**Background**
We import toys and supply supermarket chains, which reopen our prices every autumn. They want a walking toy robot with a dart launcher, light and sound: a standing figure with two arms and two legs that walks on its own when switched on. We expect to sell 100,000 a year.

**Goals**
- Walks forward on a hard floor at 35 mm/s or more with fresh cells.
- Flashes and plays sounds.
- One arm fires a dart. Both arms are posed by hand and stay put, and the launcher can be aimed straight ahead.
- Ex-works price of at most €6.50, without cells.

**Constraints**
- Height 185 to 235 mm; mass at most 450 g with cells.
- Runs on 4.5 V from AA cells (14.5 x 50.5 mm at most). The walking drive may draw 1.6 W.
- The cells are reached only with a tool, and the screw stays with its cover. A reversed cell does no harm.
- Switched off with its arms down, it does not tip over on a 10° slope, facing up or down.
- Used indoors by children from four years, to EN 71-1. We also ask that the dart is at least 57 mm long and leaves with at most 0.08 J, and that the launcher cannot fire a pencil.
- It survives a child leaning on the head with 70 N, a thumb pressing the trigger with 50 N, a leg pulled at the ankle with 70 N in any direction, and an arm pulled along its length with 70 N.
- The legs may be held while it runs, without damage.

## Design

**What children's hands demand**

Walking is the light duty. At 450 g the toy weighs 4.4 N, and a foot that carries half of it drags with about 0.2 N. The hands set the sizes: 70 N on the head puts 74 N on the floor, and 70 N at an ankle 69 mm below the hip bends the hip with 4,830 N·mm.

**Shuffling instead of stepping**

A figure that lifts its feet must raise and balance its weight at every step, and one foot then takes the whole lean. I keep both feet down. The legs swing in opposition on rollers that turn forward only, so the foot driven back grips and the other rolls ahead.

The ankles are 69 mm below the hips. A guide link of the same length, 12 mm behind each leg lever, keeps the sole level. The four bores of lever and link have 0.12 mm of play each, which lets the body pitch about ±1.1° (0.24/12). I accept that for plain moulded bearings.

The centre of mass lies about 120 mm up and, because of the cells, 4 mm behind the ankles. A 10° slope shifts it 21 mm and the pitch play 2 mm: 27 mm to the rear, 19 mm to the front. The axles stand 31 mm behind and 26 mm ahead.

**Two legs from one motor**

A motor for each leg would drift out of step and cost more. One brushed 130 motor turns two cranks of 3 mm throw, half a turn apart. Each pin works 20 mm above the hip, so a leg swings ±8.6° and a foot moves 20.7 mm. A crank turn gives 41 mm, or 36 mm after the worst loss to ratchet pitch and slot play. For 35 mm/s the crank needs 58 rpm.

Four gear stages, 10:30, 10:32, 10:34 and 10:36, give 117.5:1. At 8,000 rpm the crank turns at 68 rpm. From 0.5 mN·m at 60% efficiency it gets 35 mN·m. At the least favourable crank angle the feet part by 21.2 mm per radian, which leaves 1.6 N between them, far above the drag. A worm would need fewer gears, but at half the efficiency it would need twice the input, and 0.35 A at 4.5 V already takes the 1.6 W. The first stage is a crown gear, so the 25 mm motor stands upright in a gearbox only 17.6 mm wide.

When the legs are held, six ridges ride out of notches in the output gear. With 11 N of spring, 45° flanks at 3.2 mm radius and friction of 0.3, they slip at about 65 mN·m, and friction at the spring's end brings that to about 70.

**A hip that takes a pull**

A 3 mm hip shaft would see 1,820 MPa under the sideways pull. At 4 mm it is 769 MPa (4,830/6.28), which bolt steel bears if hardened to class 10.9 (yield 940 MPa). A push-on ring in a groove keeps each leg on. Slots in the pelvis stop a leg that is forced past its swing.

The same pull fore and aft puts 240 N on a crank pin. At the end of the swing that force passes through the crank's axis, so the clutch cannot yield. The 3 mm crankshaft then sees about 840 MPa at its bearing (240 x 9.25/2.65) and needs the same class. So far only the steel is specified; the hardness must be added.

**Feet that grip one way**

Each foot has two 2 mm axles, each with two ribbed TPE rollers and a ratchet wheel. One POM leaf serves both wheels, with a strut in front and a hook behind. If a child leans on the toy and drags it back, with the load spread evenly and friction of 0.8, a pawl gets about 22 N (0.8 x 18.6 x 5.5/3.7). Its neck should buckle at about 55 N, an estimate still to be tested.

**A launcher that refuses pencils**

If the catch held the plunger, anything pushed in could be fired. Here it drops into a notch in the dart, and the plunger's flats pass under its tooth. Only the dart can cock the spring. The muzzle's cross-shaped mouth passes no round rod above about 3.2 mm.

The spring has 0.37 N/mm and works over 15 mm, from 5.8 N to 0.3 N. It gives up 0.046 J. The dart is 58.2 mm long, with a 24 mm suction cup.

A thumb drives the catch 1.8 mm onto a solid stop. At 50 N its upper bar sees about 48 MPa (25 N x 5 mm / 2.6 mm³), and POM yields near 65.

**Arms that stay and aim**

An O-ring squeezed by 20% holds each shoulder and elbow. A raised arm needs about 20 mN·m (33 g at 60 mm). Detents would hold only in steps. The upper arms splay by 28°. The launcher is bent 30° from its arm, so turning the elbow can cancel the splay; a bend below 28° could never aim straight ahead.

**Cells, wiring and sound**

Cells in the legs would crowd the levers and send leads through moving hips. Three stand side by side in the back, in a bay 44.4 mm wide and 55.6 mm high, with the gearbox in front of them. Ribs stand 0.55 mm proud of each contact's pip: a plus nub 1 mm high reaches it, a flat minus end does not. The cover's screw has a waist, and a lip holds it by that.

The board, which is to carry the controller for sound, lamps and motor, sits on the gearbox. Battery, speaker, visor lamp and gearbox each have a plug that fits no other socket. Two leads pass through the neck and none enters a limb. The speaker plays through six slots in the right flank.

**Moulds, assembly and repair**

At 100,000 a year, steel moulds pay. Shells are ABS, mostly 1.5 mm thick, parted at their seams and drafted. Gears, cranks, levers and links are POM, with greased moulded bores. The price aim rules out separate bushes and cut gears. It also makes one shape of foot, lever, link, crank, upper arm and shoulder dome serve both sides. Pins are cut from wire.

The drive is built first and the legs go onto it. Drive, arms and head are then laid in the rear torso, the plugs pushed in, and the front closed. The shells and pawl leaves take 31 identical screws. Once the cells are out, four of them open the torso for repair.

**Check against the brief**

- Speed: 41 mm/s by calculation (36 mm x 68/60); to be tested.
- Light and sound: two LEDs and a speaker are built in, but the board so far bears only the switch and sockets. Its controller and drivers must still be drawn, then circuit and loudness tested.
- Height: met, 210 mm.
- Mass: budget 330 g; the shells may bring it to about 375 g, still within 450 g. To be weighed.
- Supply: met, 4.5 V from three AA cells. Drive power: not shown. The sum gives 1.58 W, but 0.35 A is an estimate and leaves less than 2%; to be tested, and if it draws more, the motor needs a winding with more turns.
- Tool-only cover, captive screw and reversed cells: met.
- 10° slope: holds by calculation, with 4 mm to spare at the rear; to be tested. Facing down, the toy may roll forward, since only backward rolling is locked.
- Posing: to be tested. Aiming ahead: met.
- Dart energy: met, as only 0.046 J is released. Pencils: met. Dart length: met, 58.2 mm. A shaft 1 mm shorter would leave only 0.2 mm to spare. A shaft with a soft cup can vary by more than that, and a short dart is a choking risk, so the dart has 1.2 mm in hand.
- Head, trigger, leg and arm loads: to be tested. Under the lean the roller axles see 44 MPa, or about 110 MPa if the toy is also dragged back, and the hip shaft about 110 MPa.
- Held legs: to be tested; the clutch's slip depends on friction.
- EN 71-1, from four years: not shown; a test house must examine the whole toy.
- Price: not costed; parts, moulds and assembly must be added up against the €6.50. One motor, shared mouldings, moulded gears and wire pins serve it.

Two weak spots remain. A 70 N pull sideways at the fist, which the brief does not ask for, puts about 55 MPa on the shoulder's grooved journal (70 x 90/115) and could crack the ABS; its 9.4 mm bore must shrink to 6 mm, which brings 38 MPa. And a dragged roller must pass about 41 mN·m to a 2 mm knurl; it may slip there first. That grip has to be measured before release, and a roller that slips given a hard core.



design.py (build123d, millimetres) builds the pieces and their assembly, and ends with product, the parts list, where each made piece names the folder of its shop programs. Its other words: bodies: what moves as one, the first standing still; joins: how the copies of a body hold; joints: a tree, each at 0 in the pose drawn; after: joints that move first; holds_by: the pair that keeps a setting, or hand, or load; flexible: thin and springy; stops: copies that meet at the end of a range; loops: pins that close a linkage; couples: gears, screws, belts and cables; followers: pushed along until they touch; rolls: how it runs on the floor; springs: their two ends; cables: drawn only; order: each copy with the way it comes from, and how far; show: about six seconds of the product at work; comes_out: pulls right out; along: threaded on before the wire is fixed; bends: pressed aside as the other moves; yearly: how many are made in a year; spec: the ratings, loads, sizes and flows of such a product; drives: what moves each axis; tools: tool points with their payload. Part 1 of 3:

FILE: design.py
"""Walking toy robot with a dart launcher, light and sound."""

import functools
import math

from build123d import *


# Mouldings in general
WALL, RIB, DRAFT = 1.5, 1.2, 1
LEAN = 2  # draft of the sculpted skins at their seams
PLAY = 0.15  # a side, between mouldings that run or are trapped
FAR = 45  # posts and ribs are drawn this long and end in the skin
SCREW_D, SCREW_L, BOARD_SCREW_L, HEAD_D, HEAD_H = 2.2, 8, 6.5, 4.2, 1.8  # pan-head tapping screws
PILOT_D, BOSS_D, CLEAR_D = 1.75, 4.6, 2.5
WELL_D, WELL_TUBE_D, WELL_FLOOR, SPIGOT = 5, 7.2, 1.5, 1.2
POST_DRAFT, SHUT_OFF = 0.6, 3  # draft of posts, ribs and bores, and of notches in a rim

# Skeleton. Front shells are drawn as seen from the front with z toward the viewer, legs and drive as seen from the side.
HEIGHT, NECK_Z, SHOULDER_Z, HIP_Z, ANKLE_Z = 210, 177, 160, 98, 29
SHOULDER_X, FOOT_X = 33, 30
LEG = HIP_Z - ANKLE_Z
LINK_Y, LINK_X = 12, 24.5  # guide link: how far behind the leg lever, and its inner face
LEVER_X, LEVER_T = 19, 2.5  # inner face and thickness of lever and link
SHAFT_D, RUN_D, GRIP_D = 3, 3.12, 2.96  # shafts, bores that run on them, bores pressed on their knurls
HIP_D, HIP_RUN_D, HIP_GRIP_D = 4, 4.12, 3.96  # the same for the hip shaft, which bears legs that are pulled apart with 70 N
# Knurls stand 0.12 over the shaft's diameter and bite that much more; they are drawn plain

# Helmet, about the top of the collar. Rows: y, x0, x1, z0, z1, fullness
CREST = 0.7
HELMET_ROWS = [(0.4, -14, 14, -14, 16.5, 2.7), (5.5, -16.1, 16.1, -16.5, 18.3, 2.6), (11, -17.4, 17.4, -18.3, 19, 2.5),
               (16, -17.8, 17.8, -19, 19.2, 2.4), (HEIGHT - NECK_Z - CREST, -17.8, 17.8, -19, 19.2, 2.4)]
HELMET_ENDS = (1.5, "flat"), (14, 1.85)
CREST_HALF = [(9.8, 25.6, 1), (7.8, 35)]
BROW_HALF = [(13, 18.5), (12.4, 22.8, 1), (0, 24.7, 50)]
JAW_HALF = [(10.3, 2.4, 1.5), (13, 6, 0.6)]
EAR_Y, EAR_R, EAR_X = 11.5, 7.8, 20
VISOR_HALF = [(12.1, 7, 0.8), (12.8, 11.5, 2), (15.1, 15.8, 1.2), (13.8, 20, 1), (0, 22, 60)]
VISOR_FLOOR, VISOR_SINK, VISOR_T = 9.5, 0.35, 1.3
NECK_X, NECK_DEPTH, NECK_FLANGE, NECK_L = 7, 6.3, 1.5, 3.6
NECK_SEAT, COLLAR_TOP = (12, 9), -0.2  # half width and depth of the pad by which the helmet stands on the collar, and its level
HELMET_SCREWS = [(-8.5, 14, 0), (8.5, 14, 0)]
HEAD_LED_Y, LED_D, LED_FLANGE_D, LED_LEGS = 15, 3, 3.8, 4  # 3 mm LED

# Torso, about the hip shaft
NECK_Y, SHOULDER_Y = NECK_Z - HIP_Z, SHOULDER_Z - HIP_Z
PELVIS_ROWS = [(-12, -12.6, 12.6, -17, 15.5, 2.8), (-1, -18.4, 18.4, -19, 20, 2.9), (8, -24.5, 24.5, -21, 24, 3),
               (15.5, -28.2, 28.2, -22, 25.6, 3), (24.8, -28.4, 28.4, -22, 26, 3)]
PELVIS_ENDS = (7, 2.6), (4, "flat")
CHEST_ROWS = [(20, -25.2, 25.2, -19.5, 23.6, 2.9), (25, -25.6, 25.6, -19.8, 23.8, 2.9), (35, -28.2, 28.2, -20.6, 24.6, 3), (43, -30.4, 30.4, -21.2, 25.2, 3.2),
              (52, -32.3, 32.3, -21.6, 25.6, 3.6), (62, -32.5, 32.5, -21.6, 25.2, 3.8), (69, -32.5, 32.5, -21, 23.4, 3.8), (75.5, -32.3, 32.3, -20.4, 21.5, 3.8)]
CHEST_ENDS = None, (3.6, "flat")
COLLAR_ROWS = [(72.5, -23, 23, -16, 16.8, 2.2), (75.5, -19.8, 19.8, -14.8, 15.4, 2.2), (NECK_Y + COLLAR_TOP, -14.4, 14.4, -13, 13.4, 2.2)]
YOKE = [(22.5, 73), (26, 76.8, 1), (29.3, 76.8, 1), (31.3, 73)]
CROTCH_X, ARCH_Y, ARCH_R = 11, 14, 15
RELIEF, BREAST_RELIEF, BEVEL = 1.1, 1.7, 0.8  # how proud rib band, belly and breastplate stand
BREAST_HALF = [(0, 61.2, 48), (25.3, 47.8, 3), (30.2, 54, 4), (29, 73.4, 3), (0, 71, 250)]
BREAST_PANEL = [(8.6, 61.2, 0.6), (26.4, 54.6, 0.8), (26, 70.6, 0.8), (8.6, 66.3, 0.6)]
BAND_ARCHES = [(49.4, 37.4), (41, 32)]  # crown and radius of the rib band's two edges
BELLY_ARCH = 36.2, 31
LENS_Y, LENS_D, LENS_FLOOR, LENS_TOP, LENS_BALL = 62.8, 12.6, 24, 29.8, 9.3
JOURNAL_BORE, SADDLE_X = 14.6, 28.7
SWITCH_Y = 32.5
KEEPER_Y, PAD_Y = 33.5, 5  # ribs that locate the gearbox
TORSO_SCREWS = [(-13, 27.8, 12), (-13, 66, 12), (13, 66, 12), (0, -7.5, -1.3)]
LEG_STOP = 9.4  # half length of the slots in the pelvis, whose ends stop a leg that is forced past its swing
HUB_RELIEF = CROTCH_X + 0.2, 4, 3  # in the pelvis, over the leg lever's hub: inner face, top, half length
LAMP_HOLE = 4.4  # behind the chest lens
CROTCH_STEP = [(6.4, -15), (16, -15), (16, 8), (12, 8), (9, 1.5, 6)]  # sunk flanks beside the crotch plate
SOUND_SLOTS, SOUND_SLOT_W, SOUND_SLOT_X, SOUND_SLOT_Z = [33.2 + 3.4 * k for k in range(6)], 1.1, -24.6, -4
BAFFLE_T, BAFFLE_Y, CRADLE_Y = 1.15, 30, 8  # ribs that seat the speaker and shut its front off from its back

# Battery bay for three AA cells (IEC LR6, 14.5 x 50.5 at most)
CELL_D, CELL_L, CELL_PITCH, CELL_Z = 14.3, 50.3, 14.7, -20.55
BAY_X, BAY_Y0, BAY_Y1, BAY_FLOOR, BAY_RIM = 22.2, 16.6, 72.2, -13.3, -28
COVER_T, COVER_SCREW_Y, COVER_SEAT = 1.5, 10.7, -22.4
COVER_SCREW_D, COVER_SCREW_L, COVER_THREAD_L, COVER_WAIST_D, COVER_HEAD_D, COVER_HEAD_H = 2.5, 10, 3.6, 1.9, 5, 2.1  # captive screw M2.5
COVER_HEAD_Z, COVER_LIP_D, COVER_LIP_T = -27.4, 2.15, 1.2  # the thread is driven through this lip once; the lip then holds the screw by its waist
NUT_Z, NUT_FLATS, NUT_H = -20.8, 5, 2  # ISO 4032 M2.5
NUT_FLOAT, NUT_FORK = 0.9, 3.3  # two ribs on the gearbox stand so far behind the nut, and so far apart for the screw's tip
TAB_X, TAB_W, TAB_L = CELL_PITCH / 2, 6, 1.5
CONTACT_T, CONTACT_W, CONTACT_TOP, TANG_W, TANG_SLOT = 0.4, 9, -25.5, 3.4, 1.1
TANG_L, TANG_BEND, TANG_HOLE, TANG_HOLE_AT = 3.2, 30, 1.2, 1.6  # behind the floor, where it is bent over and takes the lead
GUARD, GUARD_LAP = 1.35, 1  # slotted ribs lap over both edges of each contact: only a cell's plus nub reaches past them
PIP_D, PIP_H = 2.4, 0.4  # embossed for each cell: meets the shortest plus nub (IEC LR6, 1 high), or centres the spring
CELL_SPRING_D, CELL_SPRING_WIRE = 4.8, 0.45
CELL_SPRING_L = BAY_Y1 - BAY_Y0 - 2 * CONTACT_T - PIP_H - CELL_L
TANGS = [(-CELL_PITCH, BAY_Y1, 1), (CELL_PITCH, BAY_Y1, 2), (-CELL_PITCH, BAY_Y0, 2), (CELL_PITCH, BAY_Y0, 1)]  # x, y, cells that the contact spans

# Shoulder block of the left arm, about its pivot on the torso's side; the right one is its mirror image
BLOCK_SEAM = [(0, 13.3, 2), (8.6, 23.8, 4), (18.5, 20, 6), (28.3, 6, 4), (27.3, -2.4, 2), (6.2, -25, 2.5), (2, -24.3, 2), (0, -19, 2)]
BLOCK_WAIST = [(0.25, 13, 2), (8.6, 23.2, 4), (18.3, 19.6, 6), (27.9, 5.9, 4), (26.9, -2.2, 2), (6.2, -24.1, 2.5), (2.3, -23.4, 2), (0.25, -18.6, 2)]
BLOCK_BEVEL = [(2.6, 13.6, 2), (8.2, 21.4, 4), (18, 19.2, 6), (25.2, 6, 4), (24.1, -1.2, 2), (9.6, -17.6, 2.5), (4.6, -17, 2), (2.6, -12.5, 2)]
BLOCK_FACE = [(3.6, 13.6, 2), (7.6, 20.2, 4), (18.2, 18.8, 6), (21.8, 7, 4), (20, -1, 2), (12.4, -12.4, 2.5), (6, -12, 2), (3.6, -7, 2)]
BLOCK_LEVELS = 8, 13.6, 16  # depth
INSERT = [(4.7, 17.9, 5.5), (20, 17.9, 6), (15.4, -1.5, 14), (11.6, -8.7, 2.6), (6.8, -8.7, 2.6), (4.9, 1, 20)]
INSERT_FLOOR, INSERT_T = 15, 2.6
INSERT_EYES = [(12, 12.2, 8.2), (11.2, 4, 6.6), (10, -3, 4.8)]
JOURNAL_D, JOURNAL_L, JOURNAL_FLANGE_D, JOURNAL_ROOM = 14.3, 4.7, 18, 9.4
RING_D, RING_CORD, RING_X, GROOVE_D = 12, 1.5, -2.5, 12.2  # O-ring 12 x 1.5, squeezed 20%
DOME_AT, DOME_ANGLE, DOME_TILT = (24.8, 15.6), 36, 15
DOME_R, DOME_LIP, DOME_ARCS = 27.3, 0.6, ((12, 72), 38)  # edge radius and slope, and the slope at which the crown takes over
DOME_WALL, DOME_FIN = 1.2, 1.4  # wall, and height of the ribs that run out to the rim
STEM_W, STEM_DEPTH, STEM_L = 13, 9, 9.8  # depth and hidden length
BLOCK_SCREW, BLOCK_JOINT = (8, -2.5), 3.3

# Upper arms, and the elbows that swivel on them
ELBOW, ARM_ANGLE = (22, -29), 28
UPPER_D, UPPER_BORE, UPPER_NECK = 17, 11.4, 15
ELBOW_FACE, UPPER_SADDLE, SADDLE_T, UPPER_RIM = 11.5, 21, 2.2, 2  # from the elbow, up the arm
ELBOW_WALL, ELBOW_COLLAR_D, ELBOW_COLLAR_T, ELBOW_BORE = 3, 18, 2.2, 9  # the forearm's thick wall, and the collar behind it
ELBOW_RING = ELBOW_FACE - ELBOW_WALL / 2  # neck and O-ring are those of the shoulder
ELBOW_END = ELBOW_FACE - ELBOW_WALL - PLAY - ELBOW_COLLAR_T
BEND, SWIVEL = {1: 39, -1: 30}, {1: 15, -1: 9}  # forward bend of the left and right elbow, and how far each is turned to the robot's right
MITRE_R, MITRE_SLOPE = 9.6, 24  # the flat round the upper arm, and how the forearm falls away from it

# Left forearm and fist: y from the elbow to the wrist, x toward the front
FOREARM_ROWS = [(-17, -15, 15.4, -13.8, 14, 2.8), (-4, -15.4, 15.8, -14, 14.2, 2.8), (14, -15.6, 15.8, -14.4, 14.6, 2.7), (34.5, -15, 15, -14.8, 14.8, 2.5)]
FOREARM_ENDS = (7, "flat"), (2, "flat")
FOREARM_SCREWS = [(-6, -6, 3), (-6.5, 22, 3)]
FOREARM_PLATE = [(-11, -9, 3), (20, -9), (20, 4), (-11, 15, 3)]
FOREARM_STRIP = [(-3, -5, 1), (6.5, -5, 1), (5, 29, 1), (-3, 29, 1)]
CUFF_Y, PANEL = 24, 0.5
WRIST_D, WRIST_FLANGE_D, FIST_ROOM, FIST_Y0, FIST_Y1, FIST_ROLL = 22.4, 25, 15.8, 35.2, 56.6, -55
WRIST_Y, WRIST_FLANGE = FOREARM_ROWS[-1][0] - WALL - 0.55, 1.6  # face and thickness of the fist's flange
FINGER_W, FINGER_GAP, KNUCKLE_Y, FIST_HALF_T = 5.7, 0.5, 45, 9.2
THUMB = [(6, 36.8, 12.8, 47.2, -9.5), (6, 36.8, 12.8, 47.2, 4.6), (-1.6, 43, 9.8, 49.6, -10.6)]  # x0, y0, x1, y1, height

# Launcher: y from the elbow to the muzzle, x toward the front, the button at -z
LAUNCHER_ROWS = [(-17, -14.6, 15.2, -14, 14.6, 2.5), (-4, -15.2, 15.6, -14.8, 15.2, 2.4), (14, -15.2, 15.4, -15.1, 15.2, 2.3), (35, -15.6, 15.6, -15.6, 15.6, 2.15)]
LAUNCHER_ENDS = (6, "flat"), (1.8, "flat")
LAUNCHER_SCREWS = [(-10.2, -5, -1.3), (-10.2, 24, -1.3)]
SLEEVE = [(-20, -9), (20, -9), (20, 13), (13.4, 13), (10.8, 16.2), (5, 16.2), (2.4, 13), (-20, 13)]
CANISTER_X, CANISTER_TOP, CANISTER_STEPS = (7.4, 15.1), 14.8, (8.5, 16.5, 24, 32)
FIN = [(6.5, 22, 1), (12.5, 20, 1), (13, 28.5, 1), (9.5, 32.4, 1), (6.5, 31, 1)]
PADS, PAD = {1: [(-1, -4, 6.2, 9, 1.5), (-2.5, 22, 2.5, 32.5, 1)], -1: [(-3, 17, 3, 32.5, 1), (10.4, -3, 13, 11.5, 0.6)]}, 1.4
BARS = {1: [(-1.5, 11.5, 2.2, 1.3)], -1: [(2, 14.5, 4.4, 1.1), (18.5, 31, 2.4, 0.7)]}  # along the front: from, to, width, height
MUZZLE_D, MUZZLE_FLANGE_D, MUZZLE_Y0, MUZZLE_STEPS = 25.4, 27.1, 31.3, ((25.4, 41.3), (18, 43), (10.4, 44.6))
MUZZLE_FLANGE_Y = LAUNCHER_ROWS[-1][0] - WALL - 0.65
CHANNEL, EAR_SLOT = 3.2, 0.7  # half width of the barrel and of the slots beside it
DART_GUIDE_D, DART_GUIDE_Y = 6.5, 33.2  # tube in the muzzle that leads the dart to the barrel
SPRING_SEAT, TAIL_Y, STROKE, OVERTRAVEL = -4.6, 7.8, 15, 0.6
DART_D, DART_RIB, DART_SOCKET_Y, CUP_Y, CUP_D, CUP_LIP = 6, 1.7, 51, 66, 24, 0.7
DART_PLUG_D, DART_PLUG_L, DART_GROOVE, SOCKET_D = 4.6, 7.3, 0.5, 8
DART_COLLAR_D, DART_COLLAR_L = 6.4, 1.2
DART_EYE = 1.8, 3, 5.8  # slot through the plug, which the cup's TPE fills: width, from, to
PLUNGER_L, PLUNGER_EAR, PLUNGER_PIN_L, PLUNGER_FLATS = 3.2, 4.5, 7, 3.6
LAUNCH_SPRING_D, LAUNCH_SPRING_WIRE = 4, 0.4
CATCH_Y, CATCH_T, CATCH_X, CATCH_Z, CATCH_TOOTH, CATCH_TRAVEL = 9.6, 2, 6.7, (-8, 5.5), 2.15, 1.8
CATCH_WINDOW, CATCH_PLAY, CATCH_SPIGOT = 5.1, 0.1, 4.5  # half width of its window, play a side in its guides, pin for its spring
CATCH_STEM, CATCH_SEAT, CATCH_SPRING_D, CATCH_SPRING_WIRE = 3.6, 12.4, 3.6, 0.35
BUTTON_D, BUTTON_Z = 6.6, (-12.2, -19.8)
BUTTON_EARS, BUTTON_WAIST = 4.3, BUTTON_Z[0] - 1.1  # reach of its ears, and the floor of their pocket, where its bore is narrowest

# Left leg, about the hip shaft, as seen from the side: x to the rear, z outward. The right one is its mirror image
LEG_SEAM = (25.8, -0.05, 0)
LEG_ROWS = [(-82, -22, 22, 10.9, 49.6, 3.1), (-69, -22, 22, 10.9, 49.6, 3.1), (-57, -20.7, 20.7, 11.4, 48.6, 3), (-50, -18.4, 18.6, 12, 44.8, 2.8),
            (-44, -16.2, 17, 12.5, 41.4, 2.8), (-38, -16, 16.6, 12.3, 41.2, 2.9), (-33, -16.9, 16.6, 11.9, 41.4, 3), (-22, -17.2, 16.8, 11.6, 40.4, 3),
            (-9, -17.3, 17, 11.6, 38.8, 3), (-2, -16.6, 17, 11.7, 37.8, 2.9), (13, -15.6, 17, 11.8, 36.6, 2.7)]
LEG_ENDS = None, (13.5, 2.05)
THIGH_PAD = [(-20.5, -9, 9, 20, 43.4, 4), (-14, -9.3, 9.3, 20, 43, 4), (-2, -9, 9, 20, 40.4, 4), (7.6, -8.4, 8.4, 20, 38.2, 4)]
THIGH_PAD_ENDS = (3.4, "flat"), (2.4, "flat")
KNEE_Y, KNEE_R, KNEE_Z = -28, 7, (9.8, 42.8)
KNEE_SLOT = [(-25, -32.6), (-15.2, -29.9, 0.6), (-15.2, -27, 0.6), (-25, -22)]
KNEE_KNUCKLE, KNUCKLE_HALF_W = (-14.4, -28.4, 4.2), 7.5  # the mock hinge in that slot: x, y, diameter
ANKLE_R, ANKLE_DISC_Z = 10.2, (8.3, 53)
CUFF = [(-30, -56.5), (-17.3, -56.5, 4), (0, -95.5, 10.9), (17.3, -56.5, 4), (30, -56.5), (30, -100), (-30, -100)]
SHIN_LINES = [[(-25, -44.6), (25, -43)], [(-25, -55.6), (0, -52.6), (25, -55.6)], [(-25, -35.2), (-5, -35.2)], [(-25, -23.6), (-6, -25)]]
LINE_W, LINE_DEPTH = 0.7, 0.4
SHIN_SCREW = -13.2, -47.6, 26.8
LEG_POSTS, LEG_JOINT, LEVER_RIBS, LEVER_EYE = (-17, -39), 25, (-9, -47), 7.45
HUB_D, HUB_IN, HIP_HUB_OUT, LINK_HUB_OUT = 5.4, 11.3, 31.5, 27.5
HIP_HUB_D = 7, 9.2  # inside and outside the lever
LEVER_HALF = [(4.5, -LEG - 4.5, 4.4), (4.5, -19, 20), (7, -2, 20), (6.5, 28, 4)]  # widest where a forced leg bends it most
LINK_W, EYE_W, EYE_RIM = 4.4, 1.6, 2.5
CRANK_Y, THROW, CRANK_PIN_D = 20, 3, 4.5
CLIP_D, CLIP_T, CLIP_H, CLIP_RIM, CLIP_Z = 9, 0.25, 1.05, 1.3, HIP_HUB_OUT + PLAY  # push-on ring that keeps a leg on the hip shaft
CLIP_GROOVE_D, CLIP_GROOVE = 3.4, (CLIP_Z + 0.3, CLIP_Z + CLIP_H + 0.05)

# Foot, about the floor under the ankle
FOOT_SEAM = (7, 0, 0.003)
FOOT_ROWS = [(-42, -25, 25, 1.3, 32, 2.5), (-19, -25, 25, 1.3, 35.2, 2.5), (0, -24.6, 24.6, 1.3, 33, 2.6), (17, -24, 24, 1.3, 24.6, 2.7), (42, -23.2, 23.2, 1.3, 20.4, 2.8)]
FOOT_ENDS = (20, 2.15), (14, 2.8)
SOLE_N = 4.5
SCOOP, SCOOP_SLOPE = 17.3, 50  # floor and flanks of the hollow in which the leg's cuff swings
BAND_W = 9.5
TOE_PLATE = [(6, -39, 1.5), (7.6, -33.6, 0.5)]
TOE_OVAL = [(-37.5, 5), (-34.5, 19, 5), (-21, 19, 5), (-17, 5)]
ANKLE_X, ANKLE_CORNER = 14.5, 8
ANKLE_LEVELS = [(12, 21.2), (18, 21.05), (24, 20.85), (30, 20.4), (35.5, 18.9), (41, 15.7)]  # height, half length
TONGUE = [(6.4, -21.7, 29), (6.2, -20.7, 35), (5.8, -18.7, 38.6)]  # half width, front, height
LINK_NOTCH = 6.2, 37.5  # in the back of the collar, where the guide link swings: half width, floor
ANKLE_HUB, ANKLE_PAD, ANKLE_PIN_L = 11.4, 11.6, 28.8
AXLES, AXLE_D, AXLE_L, AXLE_RIB_X = (-26, 31), 2, 34, 10  # far enough apart to stand on a 10 degree slope
ROLLER_D, ROLLER_W, ROLLER_X, ROLLER_RIBS = 11, 5, 14.3, 24
ROLLER_ROOM = 0.4, 0.9, 0.7  # in its window: inside, outside and round the tread, clear of the axle's play and end float
RATCHET_R, RATCHET_ROOT, RATCHET_TEETH, RATCHET_W = 4, 3.4, 18, 4
RATCHET_TURN, RATCHET_HOOK, RATCHET_LAND = 65, 1.5, 3.5  # degrees: a tooth's root as it stands, its undercut, its tip
PAWL_T, PAWL_W, PAWL_PAD, PAWL_PAD_W, PAWL_SCREW_Y, PAWL_PIN_Y, PAWL_PIN_D = 1.6, 3.4, (-5, 10), 6, -1.4, 6.8, 2.2
FLEX_T, FLEX_W, FLEX_L = 0.8, 2, 6  # each stiff pawl bends at a short neck, which buckles only past 50 N
PAWL_Z, PAWL_HOOK_Z, PAWL_ARCH_Z = 8.3, 8.65, 9.6  # undersides of pad and front pawl, of the rear hook and of its arm: 0.3 into the wheels
PAWL_TIPS = AXLES[0] + 1.5, AXLES[1] + 0.5  # working faces
SOLE_SCREWS = [(-17.4, 0, 6.6), (17.4, 0, 6.6), (0, -34.6, 13)]

# Gearbox, about the hip shaft, as seen from the left: x to the rear, z to the robot's left
MODULE, SHIFT, BACKLASH = 0.5, 0.2, 0.1
PINION_TEETH, CROWN_TEETH, SECOND_TEETH, THIRD_TEETH, OUTPUT_TEETH = 10, 30, 32, 34, 36
CROWN_Y, THIRD_ANGLE = 33, 155  # crown gear above the hip; direction from the crankshaft to the third gear
GEAR_PIN_D, GEAR_PIN_L, GEAR_BORE, GEAR_HUB_D, GEAR_ENDS = 2, 16, 2.12, 3.9, (-5.8, 5.2)
SECOND_Z, THIRD_Z, OUTPUT_Z, FACE_W, PINION_W = -5.4, -2.9, -0.4, 2, 3.1
WEB_RECESS, WEB_DEPTH = (2.8, 6.2), 0.5
CROWN_RING, CROWN_TIP_Z, CROWN_ROOT_Z, CROWN_BACK_Z = (7.3, 8.3), 2.2, 3.22, 4.4
CASE_Z, CASE_WALL, CASE_BOSS_Z = 8.8, 1.2, 11
CASE_FRONT, CASE_REAR, MOTOR_Y = -21.2, 11.4, 45.5
CASE_BOSS_D, CASE_LOW, LAMP_ROOF = 6.4, -3.4, 67  # the chest LED is trapped in the front wall, under that roof
CASE = [(LINK_Y + 3.2, CASE_LOW, 3.2), (LINK_Y + 3.2, 3, 3), (CASE_REAR, 9, 3), (CASE_REAR, 71.8, 1.6), (-CASE_REAR, 71.8, 1.6), (-CASE_REAR, LAMP_ROOF, 1),
        (CASE_FRONT, LAMP_ROOF, 2), (CASE_FRONT, 13, 9), (-3.9, CASE_LOW, 3)]
CASE_SCREWS = [(5, 6.8, -2), (-7.5, 9, -2), (-15.2, 51, -2)]
HIP_SHAFT_L, LINK_SHAFT_L, CRANKSHAFT_L, COLLAR_D, COLLAR_Z = 69, 54, 34, 4.8, (-7.4, -6.5)
GEAR_SEAT_D = 3.5  # the crankshaft under spring and output gear; its end is the shoulder that the clutch ring is pressed against
FLAT_X, FLAT_Z = 1, 13  # a flat at each end, both on one side, sets the cranks half a turn apart
CLUTCH_D, CLUTCH_TEETH, CLUTCH_TOOTH = 8.2, 6, 0.55
CLUTCH_SPRING_D, CLUTCH_SPRING_WIRE = 4.8, 0.55
CRANK_HUB_D, CRANK_WEB = 6.2, (17, 18.7)
MOTOR_D, MOTOR_FLATS, MOTOR_L, MOTOR_CAP, MOTOR_TABS, MOTOR_TAB_X = 20.1, 15.1, 25, 5, 3, 6.6  # 130 motor
MOTOR_SHAFT_D, MOTOR_SHAFT_L, MOTOR_BOSS_D, MOTOR_BOSS_H, MOTOR_PINION = 2, 9, 6.1, 1.6, (2.2, 6.4)

# Board, about its switch, and speaker
BOARD, BOARD_R, BOARD_T, BOARD_Z = (-14.5, -4.5, 10.5, 29), 1, 1.2, 14.4
BOARD_HOLES, BOARD_HOLE_D = [(-3.2, 25.4), (7, 7)], 2.5
# JST side-entry series: pitch, socket's width beyond its pins, depth, height and wall, plug's length, mouth behind the board's edge
PH, SH = (2, 3.9, 7.6, 4.8, 0.5, 6.85, 0), (1, 3, 4.25, 2.9, 0.4, 5, 0.75)
PLUG_OUT = 2  # a mated plug stands so far out of its socket
PLUGS = {"Speaker": (SH, 3, -0.6), "Visor": (SH, 2, 5.9), "Battery": (PH, 2, 12.9), "Gearbox": (PH, 4, 22.6)}  # series, ways, place on the board's front edge; no two fit each other
SWITCH_L, SWITCH_W, SWITCH_H, SWITCH_LEVER, SWITCH_TRAVEL, SWITCH_PITCH, SWITCH_HOLE = 12.7, 6.9, 8, (4, 3, 7), 4, 4.7, 1.6
SPEAKER_D = 28  # outside diameter
SPEAKER_H = 5  # depth over all
SPEAKER_RIM = 2  # width of the gasket on the rim
SPEAKER_RIM_H = 0.6  # gasket thickness
SPEAKER_TRAY = 2.6  # basket depth, rim to floor
SPEAKER_FLOOR = 22  # diameter of the basket's floor
SPEAKER_CUP = 13.5  # magnet cup diameter
SPEAKER_VENT = 2.2  # vents in the floor
SPEAKER_AT, SPEAKER_Z, SPEAKER_TAGS = (-2.8, 46.5), -20, 45
WIRE_D, LOOM_Z = 0.8, 171  # 28 AWG leads, and the height at which they cross the gearbox


# ---------------------------------------------------------------- drafted and sculpted bodies

FLAT = (0, 0, 0)  # a seam lies at z = a + b y + c y y


def outline(points, inset=0.0, z=0.0):
    """A closed wire through corners (x, y) or (x, y, radius), moved inward by inset."""
    spots = [Vector(p[0], p[1], z) for p in points]
    turn = math.copysign(1, sum(a.X * b.Y - a.Y * b.X for a, b in zip(spots, spots[1:] + spots[:1])))
    corners = []
    for k, p in enumerate(points):
        come, go = (spots[k] - spots[k - 1]).normalized(), (spots[(k + 1) % len(spots)] - spots[k]).normalized()
        left = Vector(-come.Y - go.Y, come.X + go.X) / (1 + come.dot(go))
        at, bend = spots[k] + left * (inset * turn), math.copysign(1, come.cross(go).Z)
        if len(p) < 3 or not p[2]:
            corners.append([at])
            continue
        r = max(p[2] - inset * turn * bend, 0.2)
        run, centre = r * math.sqrt(left.dot(left) - 1), at + left * (r * bend)
        corners.append([at - come * run, centre - left.normalized() * (r * bend), at + go * run])
    edges = []
    for here, there in zip(corners, corners[1:] + corners[:1]):
        edges += [Edge.make_three_point_arc(*here)] if len(here) > 1 else []
        edges.append(Edge.make_line(here[-1], there[0]))
    return Wire(edges)


def oblong(x0, y0, x1, y1, r=0):
    return [(x0, y0, r), (x1, y0, r), (x1, y1, r), (x0, y1, r)]


def flipped(points, hand=-1):
    return [(hand * p[0], *p[1:]) for p in points]


def both_sides(points):
    """A symmetric outline from its right half."""
    return points + flipped([p for p in points[::-1] if p[0]])


def taper(length, draft=DRAFT):
    return abs(length) * math.tan(math.radians(draft))


def stack(*levels):
    """A faceted solid through levels (corners, inset, z)."""
    return Solid.make_loft([outline(*level) for level in levels], ruled=True)


def prism(points, z0, z1, draft=DRAFT, inset=0.0):
    """The outline at z0, narrowing toward z1 by the draft; a negative draft widens it."""
    if not draft:
        return Solid.extrude(Face(outline(points, inset, z0)), Vector(0, 0, z1 - z0))
    return stack((points, inset, z0), (points, inset + taper(z1 - z0, draft), z1))


def turned(profile, x=0, y=0):
    """A profile of corners (r, z) or (r, z, radius), revolved about the upright axis at x, y."""
    return Pos(x, y) * Solid.revolve(Plane.XZ * Face(outline(profile)), 360, Axis.Z)


def peg(d, z0, z1, x=0, y=0, draft=POST_DRAFT):
    """A round of diameter d at z0, narrowing toward z1 by the draft."""
    return turned([(0, z0), (d / 2, z0), (d / 2 - taper(z1 - z0, draft), z1), (0, z1)], x, y)


def crosswise(shape, hand, side):
    """A turned shape laid along x toward that hand, for the half shell on that side."""
    return Rot(0, 90 * hand, 0) * Rot(0, 0, 90 * (1 - hand * side)) * shape


def polar(r, angle, at=(0, 0)):
    return at[0] + r * math.cos(math.radians(angle)), at[1] + r * math.sin(math.radians(angle))


def seam_z(seam, y):
    return seam[0] + seam[1] * y + seam[2] * y * y


def beyond(side, seam=FLAT, reach=120):
    """All that lies on the far side of the seam from the half shell on that side."""
    a, b = Vector(-reach, -reach, seam_z(seam, -reach)), Vector(-reach, reach, seam_z(seam, reach))
    top = Edge.make_bezier(a, Vector(-reach, 0, seam[0] - seam[2] * reach**2), b) if seam[2] else Edge.make_line(a, b)
    corners = [b, Vector(-reach, reach, -side * reach), Vector(-reach, -reach, -side * reach), a]
    return Solid.extrude(Face(Wire([top, *(Edge.make_line(p, q) for p, q in zip(corners, corners[1:]))])), Vector(2 * reach, 0, 0))


def section(y, x0, x1, high, n, base, side, keystone):
    """Points on half an outline across the body, from x1 over the crest to x0. n: 2 is an ellipse, 4 nearly square."""
    middle, half, points = (x0 + x1) / 2, (x1 - x0) / 2, []
    lean = min(taper(high, LEAN), 0.5 * half)
    for k in range(41):
        c, s = math.cos(k * math.pi / 40), abs(math.sin(k * math.pi / 40))
        r = (abs(c) ** n + s**n) ** (-1 / n)
        points.append((middle + (half - lean * s * r) * c * r, y + keystone * high * s * r, base + side * high * s * r))
    return points


def skinned(sections):
    """A solid under one smooth skin through the sections, with flat ends."""
    skin = Face.make_surface_from_array_of_points(sections, 0.012, min_deg=3)
    first, left, right, last = skin.edges().sort_by(Axis.Y)
    ends = [Face(Wire([edge, Edge.make_line(edge @ 0, edge @ 1)])) for edge in (first, last)]
    return Solid(Shell([skin, Face.make_surface_from_curves(left, right.reversed()), *ends]))


def closed(row, following, depth, how, level):
    """Rows that close an end over depth: "flat" with an edge of that radius, or a dome of that fullness about the seam's level."""
    rows, power = [], 2 if how == "flat" else how
    for f in (0.12, 0.25, 0.4, 0.55, 0.7, 0.8, 0.87, 0.93, 0.97, 0.99, 1):
        share = depth * (1 - (1 - f**power) ** (1 / power)) / (following[0] - row[0])
        y, x0, x1, crest, n = (a + share * (b - a) for a, b in zip(row, following))
        middle, edge = (x0 + x1) / 2, abs(depth) * (1 - f)
        rows.append((y, x0 + edge, x1 - edge, crest - edge, n) if how == "flat" else
                    (y, middle + (x0 - middle) * f, middle + (x1 - middle) * f, level(y) + (crest - level(y)) * f, n))
    return rows


def even(rows, pitch=0.8):
    """Rows at even steps, on curves that pass through the given ones and never overshoot them."""
    steps = [math.hypot(b[0] - a[0], max(abs(v - u) for u, v in zip(a[1:4], b[1:4]))) for a, b in zip(rows, rows[1:])]
    rates = [[(v - u) / h for u, v in zip(a, b)] for a, b, h in zip(rows, rows[1:], steps)]
    slopes = [rates[0], *([2 * p * q / (p + q) if p * q > 0 else 0 for p, q in zip(a, b)] for a, b in zip(rates, rates[1:])), rates[-1]]
    out, count = [], round(sum(steps) / pitch)
    for i in range(count):
        s, k = i * sum(steps) / (count - 1), 0
        while k < len(steps) - 1 and s > steps[k]:
            s, k = s - steps[k], k + 1
        t, h = s / steps[k], steps[k]
        out.append([(1 + 2 * t) * (1 - t) ** 2 * a + t * (1 - t) ** 2 * h * p + t * t * (3 - 2 * t) * b + t * t * (t - 1) * h * q
                    for a, b, p, q in zip(rows[k], rows[k + 1], slopes[k], slopes[k + 1])])
    return out


def hull(rows, side, wall=0.0, ends=(None, None), seam=FLAT, past=0.6):
    """Half of a smooth body along y through rows (y, x0, x1, z0, z1, n), reaching a little past its seam.
    With wall it is the room inside; with a negative wall, a layer that stands proud. An end without (depth, how) stays open."""
    rows, level = [(y, x0, x1, z1 if side > 0 else -z0, n) for y, x0, x1, z0, z1, n in rows], lambda y: side * seam_z(seam, y)
    near = [(rows[max(k - 1, 0)], rows[min(k + 1, len(rows) - 1)]) for k in range(len(rows))]
    rows = [(r[0], *(r[i] + way * wall * math.hypot(1, (b[i] - a[i]) / (b[0] - a[0])) for i, way in ((1, 1), (2, -1), (3, -1))), r[4]) for r, (a, b) in zip(rows, near)]
    for way, end in zip((1, -1), ends):
        first, *rest = rows[::way]
        first = (first[0] + way * wall * (1 if end else -0.5), *first[1:])
        rows = ((closed(first, rest[0], way * max(end[0] - wall, 1), end[1], level) if end else [first]) + rest)[::way]
    y0, y1, past = rows[0][0], rows[-1][0], past + 0.3 * wall
    return skinned([section(y, x0, x1, crest - level(y) + past, n, seam_z(seam, y) - side * past, side, taper(1, LEAN) * (y0 + y1 - 2 * y) / (y1 - y0))
                    for y, x0, x1, crest, n in even(rows)])


def united(first, *others):
    return first.fuse(*others) if others else first


def within(bodies, room):
    """What of each body lies in the room."""
    return [piece for body in bodies for piece in Compound(body.intersect(room)).solids()]


def bevelled(plate, size, side=1):
    """A raised plate with the rim of its skin chamfered, but not at the seam."""
    skin = max(plate.faces().filter_by(GeomType.BSPLINE), key=lambda face: side * face.center().Z)
    return plate.chamfer(size, None, [edge for edge in skin.edges() if side * edge.center().Z > 0])


@functools.cache
def core_side(form, side, seam=FLAT):
    """All that lies inside the middle of a half shell's wall, or past its seam: posts and ribs end there."""
    return form(side, WALL / 2).fuse(beyond(side, seam))


def screw_boss(x, y, z):
    """The boss that a screw bites in, from its tip at z up to the skin."""
    wider = taper(FAR, POST_DRAFT)
    return turned([(PILOT_D / 2, z), (BOSS_D / 2, z), (BOSS_D / 2 + wider, z + FAR), (PILOT_D / 2 - wider, z + FAR)], x, y)


def well_tube(x, y, z):
    """The post that carries a screw's head, from the skin up to the boss at z, which its spigot centres."""
    return peg(WELL_TUBE_D, z + SPIGOT, z - FAR, x, y, -POST_DRAFT)


def well(x, y, z):
    """The room in that post: for the boss's tip, the shank, and the head with its driver."""
    seat, mouth = z - WELL_FLOOR, BOSS_D / 2 + 0.1
    return turned([(0, z + SPIGOT + 0.1), (mouth + 0.35, z + SPIGOT + 0.1), (mouth, z + SPIGOT - 0.4), (mouth, z), (CLEAR_D / 2, z), (CLEAR_D / 2, seat),
                   (WELL_D / 2, seat), (WELL_D / 2 + taper(FAR, POST_DRAFT), seat - FAR), (0, seat - FAR)], x, y)


# ---------------------------------------------------------------- head

@functools.cache
def helmet_hull(side, wall):
    return hull(HELMET_ROWS, side, wall, HELMET_ENDS)


def visor_recess(wall):
    return prism(both_sides(VISOR_HALF), VISOR_FLOOR - wall, 25, -DRAFT, -0.8 * wall)


@functools.cache
def helmet_form(side, wall):
    ear = turned([(0, 11), (EAR_R + 0.5 - wall, 11), (EAR_R - wall, EAR_X - 0.9 - wall, 1.9 - wall), (0, EAR_X - wall)])
    ears = [Pos(0, EAR_Y) * crosswise(ear, hand, side) for hand in (1, -1)]
    neck = prism(oblong(wall - NECK_X, -NECK_L - wall, NECK_X - wall, 4 + wall), -side * (1 + wall), side * (NECK_DEPTH - wall))
    return united(helmet_hull(side, wall), *ears, neck)


def helmet_half(side):
    with BuildPart() as half:
        add(helmet_form(side, 0))
        plates = [CREST_HALF, BROW_HALF, JAW_HALF] if side > 0 else [CREST_HALF]
        add(within([prism(both_sides(p), -side, side * 25) for p in plates], helmet_hull(side, -CREST)))
        add(prism(oblong(-NECK_X - NECK_FLANGE, -NECK_L - 0.05, NECK_X + NECK_FLANGE, 1.5 - NECK_L, 0.3), -side * 0.8, side * (NECK_DEPTH + 0.8)))
        add(prism(oblong(-NECK_SEAT[0], COLLAR_TOP, NECK_SEAT[0], 1.5), 0, side * NECK_SEAT[1], 0.5))
        room = helmet_form(side, WALL)
        add(room.cut(visor_recess(WALL)) if side > 0 else room, mode=Mode.SUBTRACT)
        add(beyond(side), mode=Mode.SUBTRACT)
    return half.part


@functools.cache
def helmet_core(side):
    inside = core_side(helmet_form, side)
    return inside.cut(visor_recess(WALL / 2)) if side > 0 else inside


def make_helmet_front():
    with BuildPart() as front:
        add(helmet_half(1))
        add(within([screw_boss(*s) for s in HELMET_SCREWS], helmet_core(1)))
        add([visor_recess(0), peg(LED_D + 0.1, VISOR_FLOOR + 1, VISOR_FLOOR - WALL - 1, 0, HEAD_LED_Y, 0)], mode=Mode.SUBTRACT)
    return front.part


def make_helmet_rear():
    with BuildPart() as rear:
        add(helmet_half(-1))
        add(within([well_tube(*s) for s in HELMET_SCREWS], helmet_core(-1)))
        add([well(*s) for s in HELMET_SCREWS], mode=Mode.SUBTRACT)
    return rear.part


def visor_form(wall):
    return within([prism(both_sides(VISOR_HALF), VISOR_FLOOR - wall, 25, POST_DRAFT, 0.08 + 0.9 * wall)], helmet_hull(1, VISOR_SINK + wall))[0]


def make_visor():
    with BuildPart() as visor:
        add(visor_form(0))
        add(visor_form(VISOR_T), mode=Mode.SUBTRACT)
    return visor.part


# ---------------------------------------------------------------- torso

@functools.cache
def chest_hull(side, wall):
    return hull(CHEST_ROWS, side, wall, CHEST_ENDS, past=0.8)


def leg_arch(hand, side, wall):
    return prism(flipped([(CROTCH_X, -25), (45, -25), (45, ARCH_Y), (CROTCH_X, ARCH_Y, ARCH_R)], hand), -2 * side, 35 * side, -POST_DRAFT, -wall)


def bay(wall):
    return prism(oblong(-BAY_X, BAY_Y0, BAY_X, BAY_Y1, 0.8), BAY_FLOOR + wall, BAY_RIM - 5, -POST_DRAFT, -wall)


def lens_recess(wall):
    return peg(LENS_D + 0.15 + 1.6 * wall, LENS_FLOOR - wall, 35, 0, LENS_Y, -DRAFT)


def breastplate(wall):
    return within([prism(both_sides(BREAST_HALF), 10, 32, DRAFT, 1.3 * wall)], chest_hull(1, wall - BREAST_RELIEF))[0]


@functools.cache
def torso_form(side, wall):
    pelvis = hull(PELVIS_ROWS, side, wall, PELVIS_ENDS).cut(leg_arch(1, side, wall), leg_arch(-1, side, wall))
    form = united(chest_hull(side, wall), pelvis, hull(COLLAR_ROWS, side, wall, (None, (1, "flat")), past=0.4))
    if not wall:
        return form
    return form.fuse(breastplate(wall)).cut(lens_recess(wall)) if side > 0 else form.cut(bay(wall))


def arch(crown, radius, side, wider):
    """A disc whose upper edge crosses the belly as an arch."""
    return peg(2 * radius, -side, 32 * side, 0, crown - radius, -DRAFT if wider else DRAFT)


def torso_reliefs(side):
    layer = chest_hull(side, -RELIEF)
    plates = [arch(*BAND_ARCHES[0], side, False).cut(arch(*BAND_ARCHES[1], side, True), prism(oblong(-40, -30, 40, 26), -2 * side, 33 * side, -DRAFT))]
    if side < 0:
        return [bevelled(plate, BEVEL, side) for plate in within(plates, layer)]
    plates.append(arch(*BELLY_ARCH, side, False).cut(prism(oblong(-40, -30, 40, 23.5), -2, 33, 0)))
    panels = Compound([prism(flipped(BREAST_PANEL, hand), 14, 33, -DRAFT, 0.2) for hand in (1, -1)]).cut(layer)
    return [bevelled(plate, BEVEL) for plate in within(plates, layer)] + [bevelled(breastplate(0), BEVEL + 0.3).cut(panels)]


def torso_notches(side):
    """Openings in the rim: neck, shoulder bores, hip bosses, leg levers and their hubs, switch."""
    slot = lambda x0, y0, x1, y1, depth: prism(oblong(x0, y0, x1, y1), side * depth, -side, -SHUT_OFF)
    notches = [slot(-NECK_X, NECK_Y - 3, NECK_X, NECK_Y + 3, NECK_DEPTH + PLAY),
               slot(24, SWITCH_Y - 2.1, 34, SWITCH_Y + 2.1, 4.6)]
    hub_x, hub_top, hub_depth = HUB_RELIEF
    for hand in (1, -1):
        notches += [Pos(0, SHOULDER_Y) * crosswise(peg(JOURNAL_BORE, SADDLE_X - 1, SHOULDER_X + 3, draft=0), hand, side),
                    slot(hand * (CROTCH_X - 2), -CASE_BOSS_D / 2, hand * (CROTCH_X + 2), CASE_BOSS_D / 2, PLAY + (LINK_Y + HUB_D / 2 if side < 0 else CASE_BOSS_D / 2)),
                    slot(hand * hub_x, 0, hand * (hub_x + WALL), hub_top, hub_depth),
                    slot(hand * (LEVER_X - 0.2), ARCH_Y - 5, hand * (LEVER_X + LEVER_T + 0.2), ARCH_Y + 2.6, LEG_STOP)]
    return notches


def sound_slots():
    return [prism(oblong(-40, y - SOUND_SLOT_W / 2, SOUND_SLOT_X, y + SOUND_SLOT_W / 2), SOUND_SLOT_Z, -20, -LEAN) for y in SOUND_SLOTS]


def speaker_seat(side):
    """A baffle and a floor wall off the right flank, so that the cone plays only into the sound slots; two cradles hold the speaker's rim against the baffle."""
    (ahead, high), face, rim = SPEAKER_AT, SPEAKER_Z - 0.1, SPEAKER_Z + SPEAKER_RIM_H + 0.65
    rib = lambda x0, y0, x1, y1: prism(oblong(x0, y0, x1, y1), 0, side * 30, -0.5)
    ribs = [rib(face - BAFFLE_T, BAFFLE_Y + 0.3, face, NECK_Y), rib(-40, BAFFLE_Y, face + 0.3, BAFFLE_Y + BAFFLE_T),
            *(rib(face - 0.3, y - BAFFLE_T / 2, rim + RIB, y + BAFFLE_T / 2) for y in (high - CRADLE_Y, high + CRADLE_Y))]
    way_in = lambda r, x0, x1: Plane.YZ * prism([(high - r, -side * 20), (high + r, -side * 20), (high + r, side * r - ahead, r - 0.02), (high - r, side * r - ahead, r - 0.02)], x0, x1, 0)
    rooms = [way_in(SPEAKER_D / 2 - SPEAKER_RIM, face - 2, rim + 2), way_in(SPEAKER_D / 2 + 0.1, SPEAKER_Z, rim)]
    return [rib.cut(*rooms) for rib in ribs]


def crotch_steps():
    return Compound([prism(flipped(CROTCH_STEP, hand), -2, 30, -DRAFT) for hand in (1, -1)]).cut(hull(PELVIS_ROWS, 1, PANEL, PELVIS_ENDS, past=2.5))


def torso_half(side, outside=()):
    with BuildPart() as half:
        add(torso_form(side, 0))
        add(torso_reliefs(side))
        add([stack((flipped(YOKE, hand), 0, -0.5 * side), (flipped(YOKE, hand), 0.3, 11 * side), (flipped(YOKE, hand), 1.6, 17.5 * side)) for hand in (1, -1)] + list(outside))
        add(torso_form(side, WALL), mode=Mode.SUBTRACT)
        add(beyond(side), mode=Mode.SUBTRACT)
        saddles = [prism(oblong(hand * SADDLE_X, SHOULDER_Y - 9.5, hand * (SHOULDER_X + 3), SHOULDER_Y + 9.5), 0, side * 30, -POST_DRAFT) for hand in (1, -1)]
        pads = [prism(oblong(hand * (CASE_Z + 0.25), PAD_Y - RIB / 2, hand * (CROTCH_X + 3), PAD_Y + RIB / 2), 0, side * 30, -POST_DRAFT) for hand in (1, -1)]
        add(within(saddles + pads + speaker_seat(side), core_side(torso_form, side)))
    return half.part


def make_torso_front():
    with BuildPart() as front:
        add(torso_half(1))
        rib = lambda x0, x1, z: prism(oblong(x0, KEEPER_Y - RIB / 2, x1, KEEPER_Y + RIB / 2), z, FAR, -POST_DRAFT)
        keeper = [rib(-CASE_Z - 1, CASE_Z + 1, PLAY - CASE_FRONT), *(rib(hand * (CASE_Z + 0.2), hand * (CASE_Z + 2.2), -CASE_FRONT - 3) for hand in (1, -1))]
        add(within([screw_boss(*s) for s in TORSO_SCREWS] + keeper, core_side(torso_form, 1)))
        add([lens_recess(0), peg(LAMP_HOLE, LENS_FLOOR + 1, LENS_FLOOR - WALL - 1, 0, LENS_Y, 0), *torso_notches(1)], mode=Mode.SUBTRACT)
        add(crotch_steps(), mode=Mode.SUBTRACT)
    return front.part


def tab_slots(top=BAY_Y1 + 3):
    return [prism(oblong(x - TAB_W / 2 - PLAY, BAY_Y1 - 1, x + TAB_W / 2 + PLAY, top), BAY_RIM, BAY_RIM + COVER_T + PLAY, 0) for x in (-TAB_X, TAB_X)]


def tang_slot(x, y):
    """Through the bay's floor: a lead-in, then a land that locates the contact's tang."""
    slot = lambda wide, z: (oblong(x - TANG_W / 2 - 0.04, y, x + TANG_W / 2 + 0.04, y + math.copysign(wide + 0.06, SWITCH_Y - y)), 0, BAY_FLOOR + z)
    return stack(slot(TANG_SLOT, 0), slot(CONTACT_T, 0.5), slot(CONTACT_T, WALL + 0.5))


def guard_ribs(x, y, cells):
    """Two ribs on the bay's end wall, each with a slot in which an edge of the contact slides down."""
    inward, way = -math.copysign(1, x), math.copysign(1, SWITCH_Y - y)
    edges = [(x - inward * CONTACT_W / 2, -inward), (x + inward * ((cells - 1) * CELL_PITCH + CONTACT_W / 2), inward)]
    hook = [(PLAY, -0.6), (PLAY + RIB, -0.6), (PLAY + RIB, GUARD), (-GUARD_LAP, GUARD), (-GUARD_LAP, CONTACT_T + 0.05), (PLAY, CONTACT_T + 0.05)]
    return [prism([(edge + out * u, y + way * v) for u, v in hook], BAY_FLOOR + 0.3, CONTACT_TOP, 0.5) for edge, out in edges]


def nut_pocket():
    """The nut of the cover's screw is pressed in from inside, against a floor; the gearbox shuts it in."""
    level = lambda wider, z: ([polar(NUT_FLATS / math.sqrt(3), 60 * k, (0, COVER_SCREW_Y)) for k in range(6)], -wider, NUT_Z + z)
    return stack(level(-0.02, 0), level(-0.02, NUT_H), level(0.3, NUT_H + 0.7))


def make_torso_rear():
    top, r = BAY_Y1 + WALL + 0.1, NUT_FLATS / 2 + 1.7
    pad = both_sides([(r, COVER_SCREW_Y - r, r - 0.2), (r, BAY_Y0 - WALL / 2)])  # round the nut, joined to the bay's wall
    pack = prism(oblong(-BAY_X, BAY_Y0, BAY_X, BAY_Y1, 0.8), BAY_RIM, -2, -POST_DRAFT, -WALL - 0.1)
    with BuildPart() as rear:
        add(torso_half(-1, [pack, prism(pad, COVER_SEAT, -18, -DRAFT, -0.2)]))
        add(prism(oblong(1.5 - BAY_X, BAY_Y1 + 0.2, BAY_X - 1.5, top - 0.1, 0.3), BAY_RIM + 0.5, BAY_RIM - COVER_T - 0.1))  # lip over the cover's tabs
        add(within([well_tube(*s) for s in TORSO_SCREWS], core_side(torso_form, -1)))
        add(prism(pad, NUT_Z + NUT_H + 0.6, COVER_SEAT + 0.5, -DRAFT))
        add(bay(0), mode=Mode.SUBTRACT)
        add([prism(oblong(x - 0.6, BAY_Y0 + 8, x + 0.6, BAY_Y1 - 11, 0.3), BAY_FLOOR + 0.3, BAY_FLOOR - 4) for x in (-CELL_PITCH / 2, CELL_PITCH / 2)])
        add([rib for tang in TANGS for rib in guard_ribs(*tang)])
        add([*(well(*s) for s in TORSO_SCREWS), *torso_notches(-1), *sound_slots(), *tab_slots(), *(tang_slot(x, y) for x, y, _ in TANGS),
             nut_pocket(), peg(COVER_SCREW_D + 0.4, COVER_SEAT - 1, NUT_Z + 1, 0, COVER_SCREW_Y, 0)], mode=Mode.SUBTRACT)
    return rear.part

def make_battery_cover():
    """Undone, the screw's thread draws back into the boss and stops under the lip, so it stays with the cover."""
    head, thread, lip = COVER_HEAD_D / 2 + 0.3, COVER_SCREW_D / 2 + 0.2, COVER_HEAD_Z + COVER_LIP_T
    x, lug = BAY_X + WALL, head + RIB + 0.6
    plate = both_sides([(lug, COVER_SCREW_Y - lug, lug - 0.2), (lug, BAY_Y0 - WALL, 1), (x, BAY_Y0 - WALL, 2), (x, BAY_Y1 + 0.05, 0.8)])
    boss = [(0, BAY_RIM), (head + RIB, BAY_RIM), (head + RIB - 0.05, lip), (thread + RIB, lip), (thread + RIB - 0.07, COVER_SEAT), (0, COVER_SEAT)]
    hole = [(0, BAY_RIM - 3), (head + 0.06, BAY_RIM - 3), (head, COVER_HEAD_Z), (COVER_LIP_D / 2 + 0.2, COVER_HEAD_Z), (COVER_LIP_D / 2, COVER_HEAD_Z + 0.2),
            (COVER_LIP_D / 2, lip), (thread, lip), (thread + 0.08, COVER_SEAT + 1), (0, COVER_SEAT + 1)]
    with BuildPart() as cover:
        add(prism(plate, BAY_RIM, BAY_RIM - COVER_T, 5))
        add([prism(oblong(x - TAB_W / 2, BAY_Y1 - 2.5, x + TAB_W / 2, BAY_Y1 + TAB_L, 0.6), BAY_RIM, BAY_RIM + COVER_T - 0.1) for x in (-TAB_X, TAB_X)])
        add(turned(boss, 0, COVER_SCREW_Y))
        add(turned(hole, 0, COVER_SCREW_Y), mode=Mode.SUBTRACT)
    return cover.part


def lens_form(wall):
    r, rise, ball = LENS_D / 2 - wall, LENS_TOP - LENS_FLOOR - wall, LENS_BALL - wall
    edge = r - 0.06, rise - ball + math.sqrt(ball**2 - (r - 0.06) ** 2)
    with BuildPart() as dome:
        with BuildSketch(Plane.XZ):
            with BuildLine():
                Polyline((0, rise), (0, -wall), (r, -wall), edge)
                RadiusArc(edge, (0, rise), -ball)
            make_face()
        revolve(axis=Axis.Z)
    return dome.part


def make_chest_lens():
    with BuildPart() as lens:
        add(lens_form(0))
        add(lens_form(VISOR_T), mode=Mode.SUBTRACT)
    return lens.part


def contact_outline(cells):
    """A contact for one or two cells, in the flat: y runs up from the bay's floor, the tang down through it."""
    left, right, top = -CONTACT_W / 2, CONTACT_W / 2 + (cells - 1) * CELL_PITCH, BAY_FLOOR - CONTACT_TOP
    half, tang = TANG_W / 2, WALL + TANG_L
    return [(half, -tang, 0.8), (half, 0), (right, 0, 0.6), (right, top, 1.5), (left, top, 1.5), (left, 0, 0.6), (-half, 0), (-half, -tang, 0.8)]


def contact_pips(cells):
    return [(k * CELL_PITCH, BAY_FLOOR - CELL_Z) for k in range(cells)]


def tang_frame():
    """Takes the end of the flat tang to where it lies when bent over, behind the floor."""
    return Pos(0, -WALL, 2 * CONTACT_T) * Rot(-TANG_BEND, 0, 0) * Pos(0, WALL + math.radians(TANG_BEND) * 1.5 * CONTACT_T, -2 * CONTACT_T)


def contact_blank(cells):
    with BuildPart() as plate:
        with BuildSketch():
            add(Face(outline(contact_outline(cells))))
            with Locations((0, -WALL - TANG_HOLE_AT)):
                Circle(TANG_HOLE / 2, mode=Mode.SUBTRACT)
        extrude(amount=CONTACT_T)
        for z, mode in ((CONTACT_T, Mode.ADD), (0, Mode.SUBTRACT)):  # each pip, then its hollow back
            with Locations(*[(x, y, z) for x, y in contact_pips(cells)]):
                Cone(PIP_D / 2 + PIP_H, PIP_D / 2, PIP_H, align=(Align.CENTER, Align.CENTER, Align.MIN), mode=mode)
    return plate.part


def contact(cells):
    blank, allowance = contact_blank(cells), math.radians(TANG_BEND) * 1.5 * CONTACT_T
    with BuildPart() as plate:
        add(blank.split(Plane.XZ.offset(WALL), Keep.BOTTOM))
        revolve(plate.faces().sort_by(Axis.Y)[0], Axis((0, -WALL, 2 * CONTACT_T), (-1, 0, 0)), TANG_BEND)
        add(tang_frame() * blank.split(Plane.XZ.offset(WALL + allowance)))
    return plate.part


def make_end_contact():
    return contact(1)


def make_link_contact():
    return contact(2)


def coil(d, wire, length):
    with BuildPart() as spring:
        with BuildSketch():
            Circle(d / 2)
            Circle(d / 2 - wire, mode=Mode.SUBTRACT)
        extrude(amount=length)
    return spring.part


def make_cell_spring():
    return coil(CELL_SPRING_D, CELL_SPRING_WIRE, CELL_SPRING_L)


# ---------------------------------------------------------------- shoulders and upper arms

def up_the_arm(hand):
    """A frame in the shoulder block, at the elbow, with y up the upper arm."""
    return Pos(hand * ELBOW[0], ELBOW[1]) * Rot(0, 0, hand * ARM_ANGLE)


def dome_frame(hand):
    """A frame in the shoulder block, at the middle of the dome's rim, with y along the stem."""
    return Pos(hand * DOME_AT[0], DOME_AT[1]) * Rot(0, 0, hand * (DOME_ANGLE - 90))


def block_screws(hand):
    return [(hand * x, y, BLOCK_JOINT) for x, y in (BLOCK_SCREW, polar(-STEM_L, DOME_ANGLE, DOME_AT))]


def lengthwise(shape, side=1):
    """A turned shape laid along y, for the half shell on that side."""
    return Rot(-90, 0, 0) * Rot(0, 0, 90 * side) * shape


def neck_corners(across):
    return [polar(across / 2, 45 * k) for k in range(8)]


def neck_notch(y0, y1):
    """The room for the eight-sided neck of the upper arm, which keeps it from turning in the shoulder."""
    return Rot(-90, 0, 0) * prism(neck_corners(UPPER_NECK + PLAY), y0, y1, 0)


def ring_groove(at):
    """The outline of a journal's groove for its O-ring, running downward."""
    return [(JOURNAL_D / 2, at + 1.1), (GROOVE_D / 2, at + 0.9), (GROOVE_D / 2, at - 0.9), (JOURNAL_D / 2, at - 1.1)]


@functools.cache
def block_form(side, wall, hand=1):
    waist, bevel, face = BLOCK_LEVELS
    levels = [(BLOCK_SEAM, wall, -0.5 - wall), (BLOCK_WAIST, wall, waist - 0.4 * wall), (BLOCK_BEVEL, 0.8 * wall, bevel - 0.9 * wall),
              (BLOCK_FACE, 0.4 * wall, face - wall * (1.5 if side > 0 else 1))]
    journal = [(0, 3), (JOURNAL_D / 2, 3), *ring_groove(RING_X), (JOURNAL_D / 2, -JOURNAL_L), (JOURNAL_FLANGE_D / 2, -JOURNAL_L - 0.1), (JOURNAL_FLANGE_D / 2, -JOURNAL_L - 1.4), (0, -JOURNAL_L - 1.8)]
    bore = JOURNAL_ROOM / 2 + (WALL - wall) * 0.8
    pivot = turned(journal) if not wall else peg(2 * bore, 4, -JOURNAL_L - 2 - (WALL - wall) * 40, draft=0)
    return stack(*((flipped(p, hand), inset, side * z) for p, inset, z in levels)).fuse(crosswise(pivot, hand, side))


def block_notches(side, hand):
    stem = prism(oblong(-STEM_W / 2, -5, STEM_W / 2, 3), -side, side * STEM_DEPTH / 2, POST_DRAFT, -0.04)
    return [dome_frame(hand) * stem, up_the_arm(hand) * lengthwise(peg(UPPER_D + 2 * PLAY, 8, UPPER_SADDLE - 0.3, draft=0), side)]


@functools.cache
def block_core(side):
    return block_form(side, WALL / 2).fuse(beyond(side))


@functools.cache
def block_half(side):
    with BuildPart() as half:
        add(block_form(side, 0))
        add([block_form(side, WALL), beyond(side)], mode=Mode.SUBTRACT)
        saddle = up_the_arm(1) * prism(oblong(-25, UPPER_SADDLE + PLAY, 25, UPPER_SADDLE + SADDLE_T - PLAY), 0, side * 20, -POST_DRAFT)
        add(within([saddle, *((screw_boss if side > 0 else well_tube)(*s) for s in block_screws(1))], block_core(side)))
        add([*block_notches(side, 1), up_the_arm(1) * neck_notch(UPPER_SADDLE - 0.4, UPPER_SADDLE + SADDLE_T + 0.5)], mode=Mode.SUBTRACT)
        if side > 0:
            add(prism(INSERT, INSERT_FLOOR, 20, -DRAFT, -0.08), mode=Mode.SUBTRACT)
        else:
            add([well(*s) for s in block_screws(1)], mode=Mode.SUBTRACT)
    return half.part


def mirrored(part, plane):
    with BuildPart() as other:
        add(part)
        mirror(about=plane, mode=Mode.REPLACE)
    return other.part


def make_left_shoulder_front():
    return block_half(1)


def make_left_shoulder_rear():
    return block_half(-1)


def make_right_shoulder_front():
    return mirrored(block_half(1), Plane.YZ)


def make_right_shoulder_rear():
    return mirrored(block_half(-1), Plane.YZ)


def make_left_shoulder_insert():
    top = INSERT_FLOOR + INSERT_T
    with BuildPart() as insert:
        add(stack((INSERT, 0, INSERT_FLOOR), (INSERT, 0.05, top - 1), (INSERT, 0.9, top)))
        add([turned([(0, top - 0.5), (d / 2, top - 0.5), (d / 2 - 0.1, top + 0.25, 0.3), (d / 4, top + 0.65, d / 2), (0, top + 0.65)], x, y) for x, y, d in INSERT_EYES])
        add(prism(INSERT, INSERT_FLOOR, top - 1.4, 5, 1.4), mode=Mode.SUBTRACT)
    return insert.part


def make_right_shoulder_insert():
    return mirrored(make_left_shoulder_insert(), Plane.YZ)
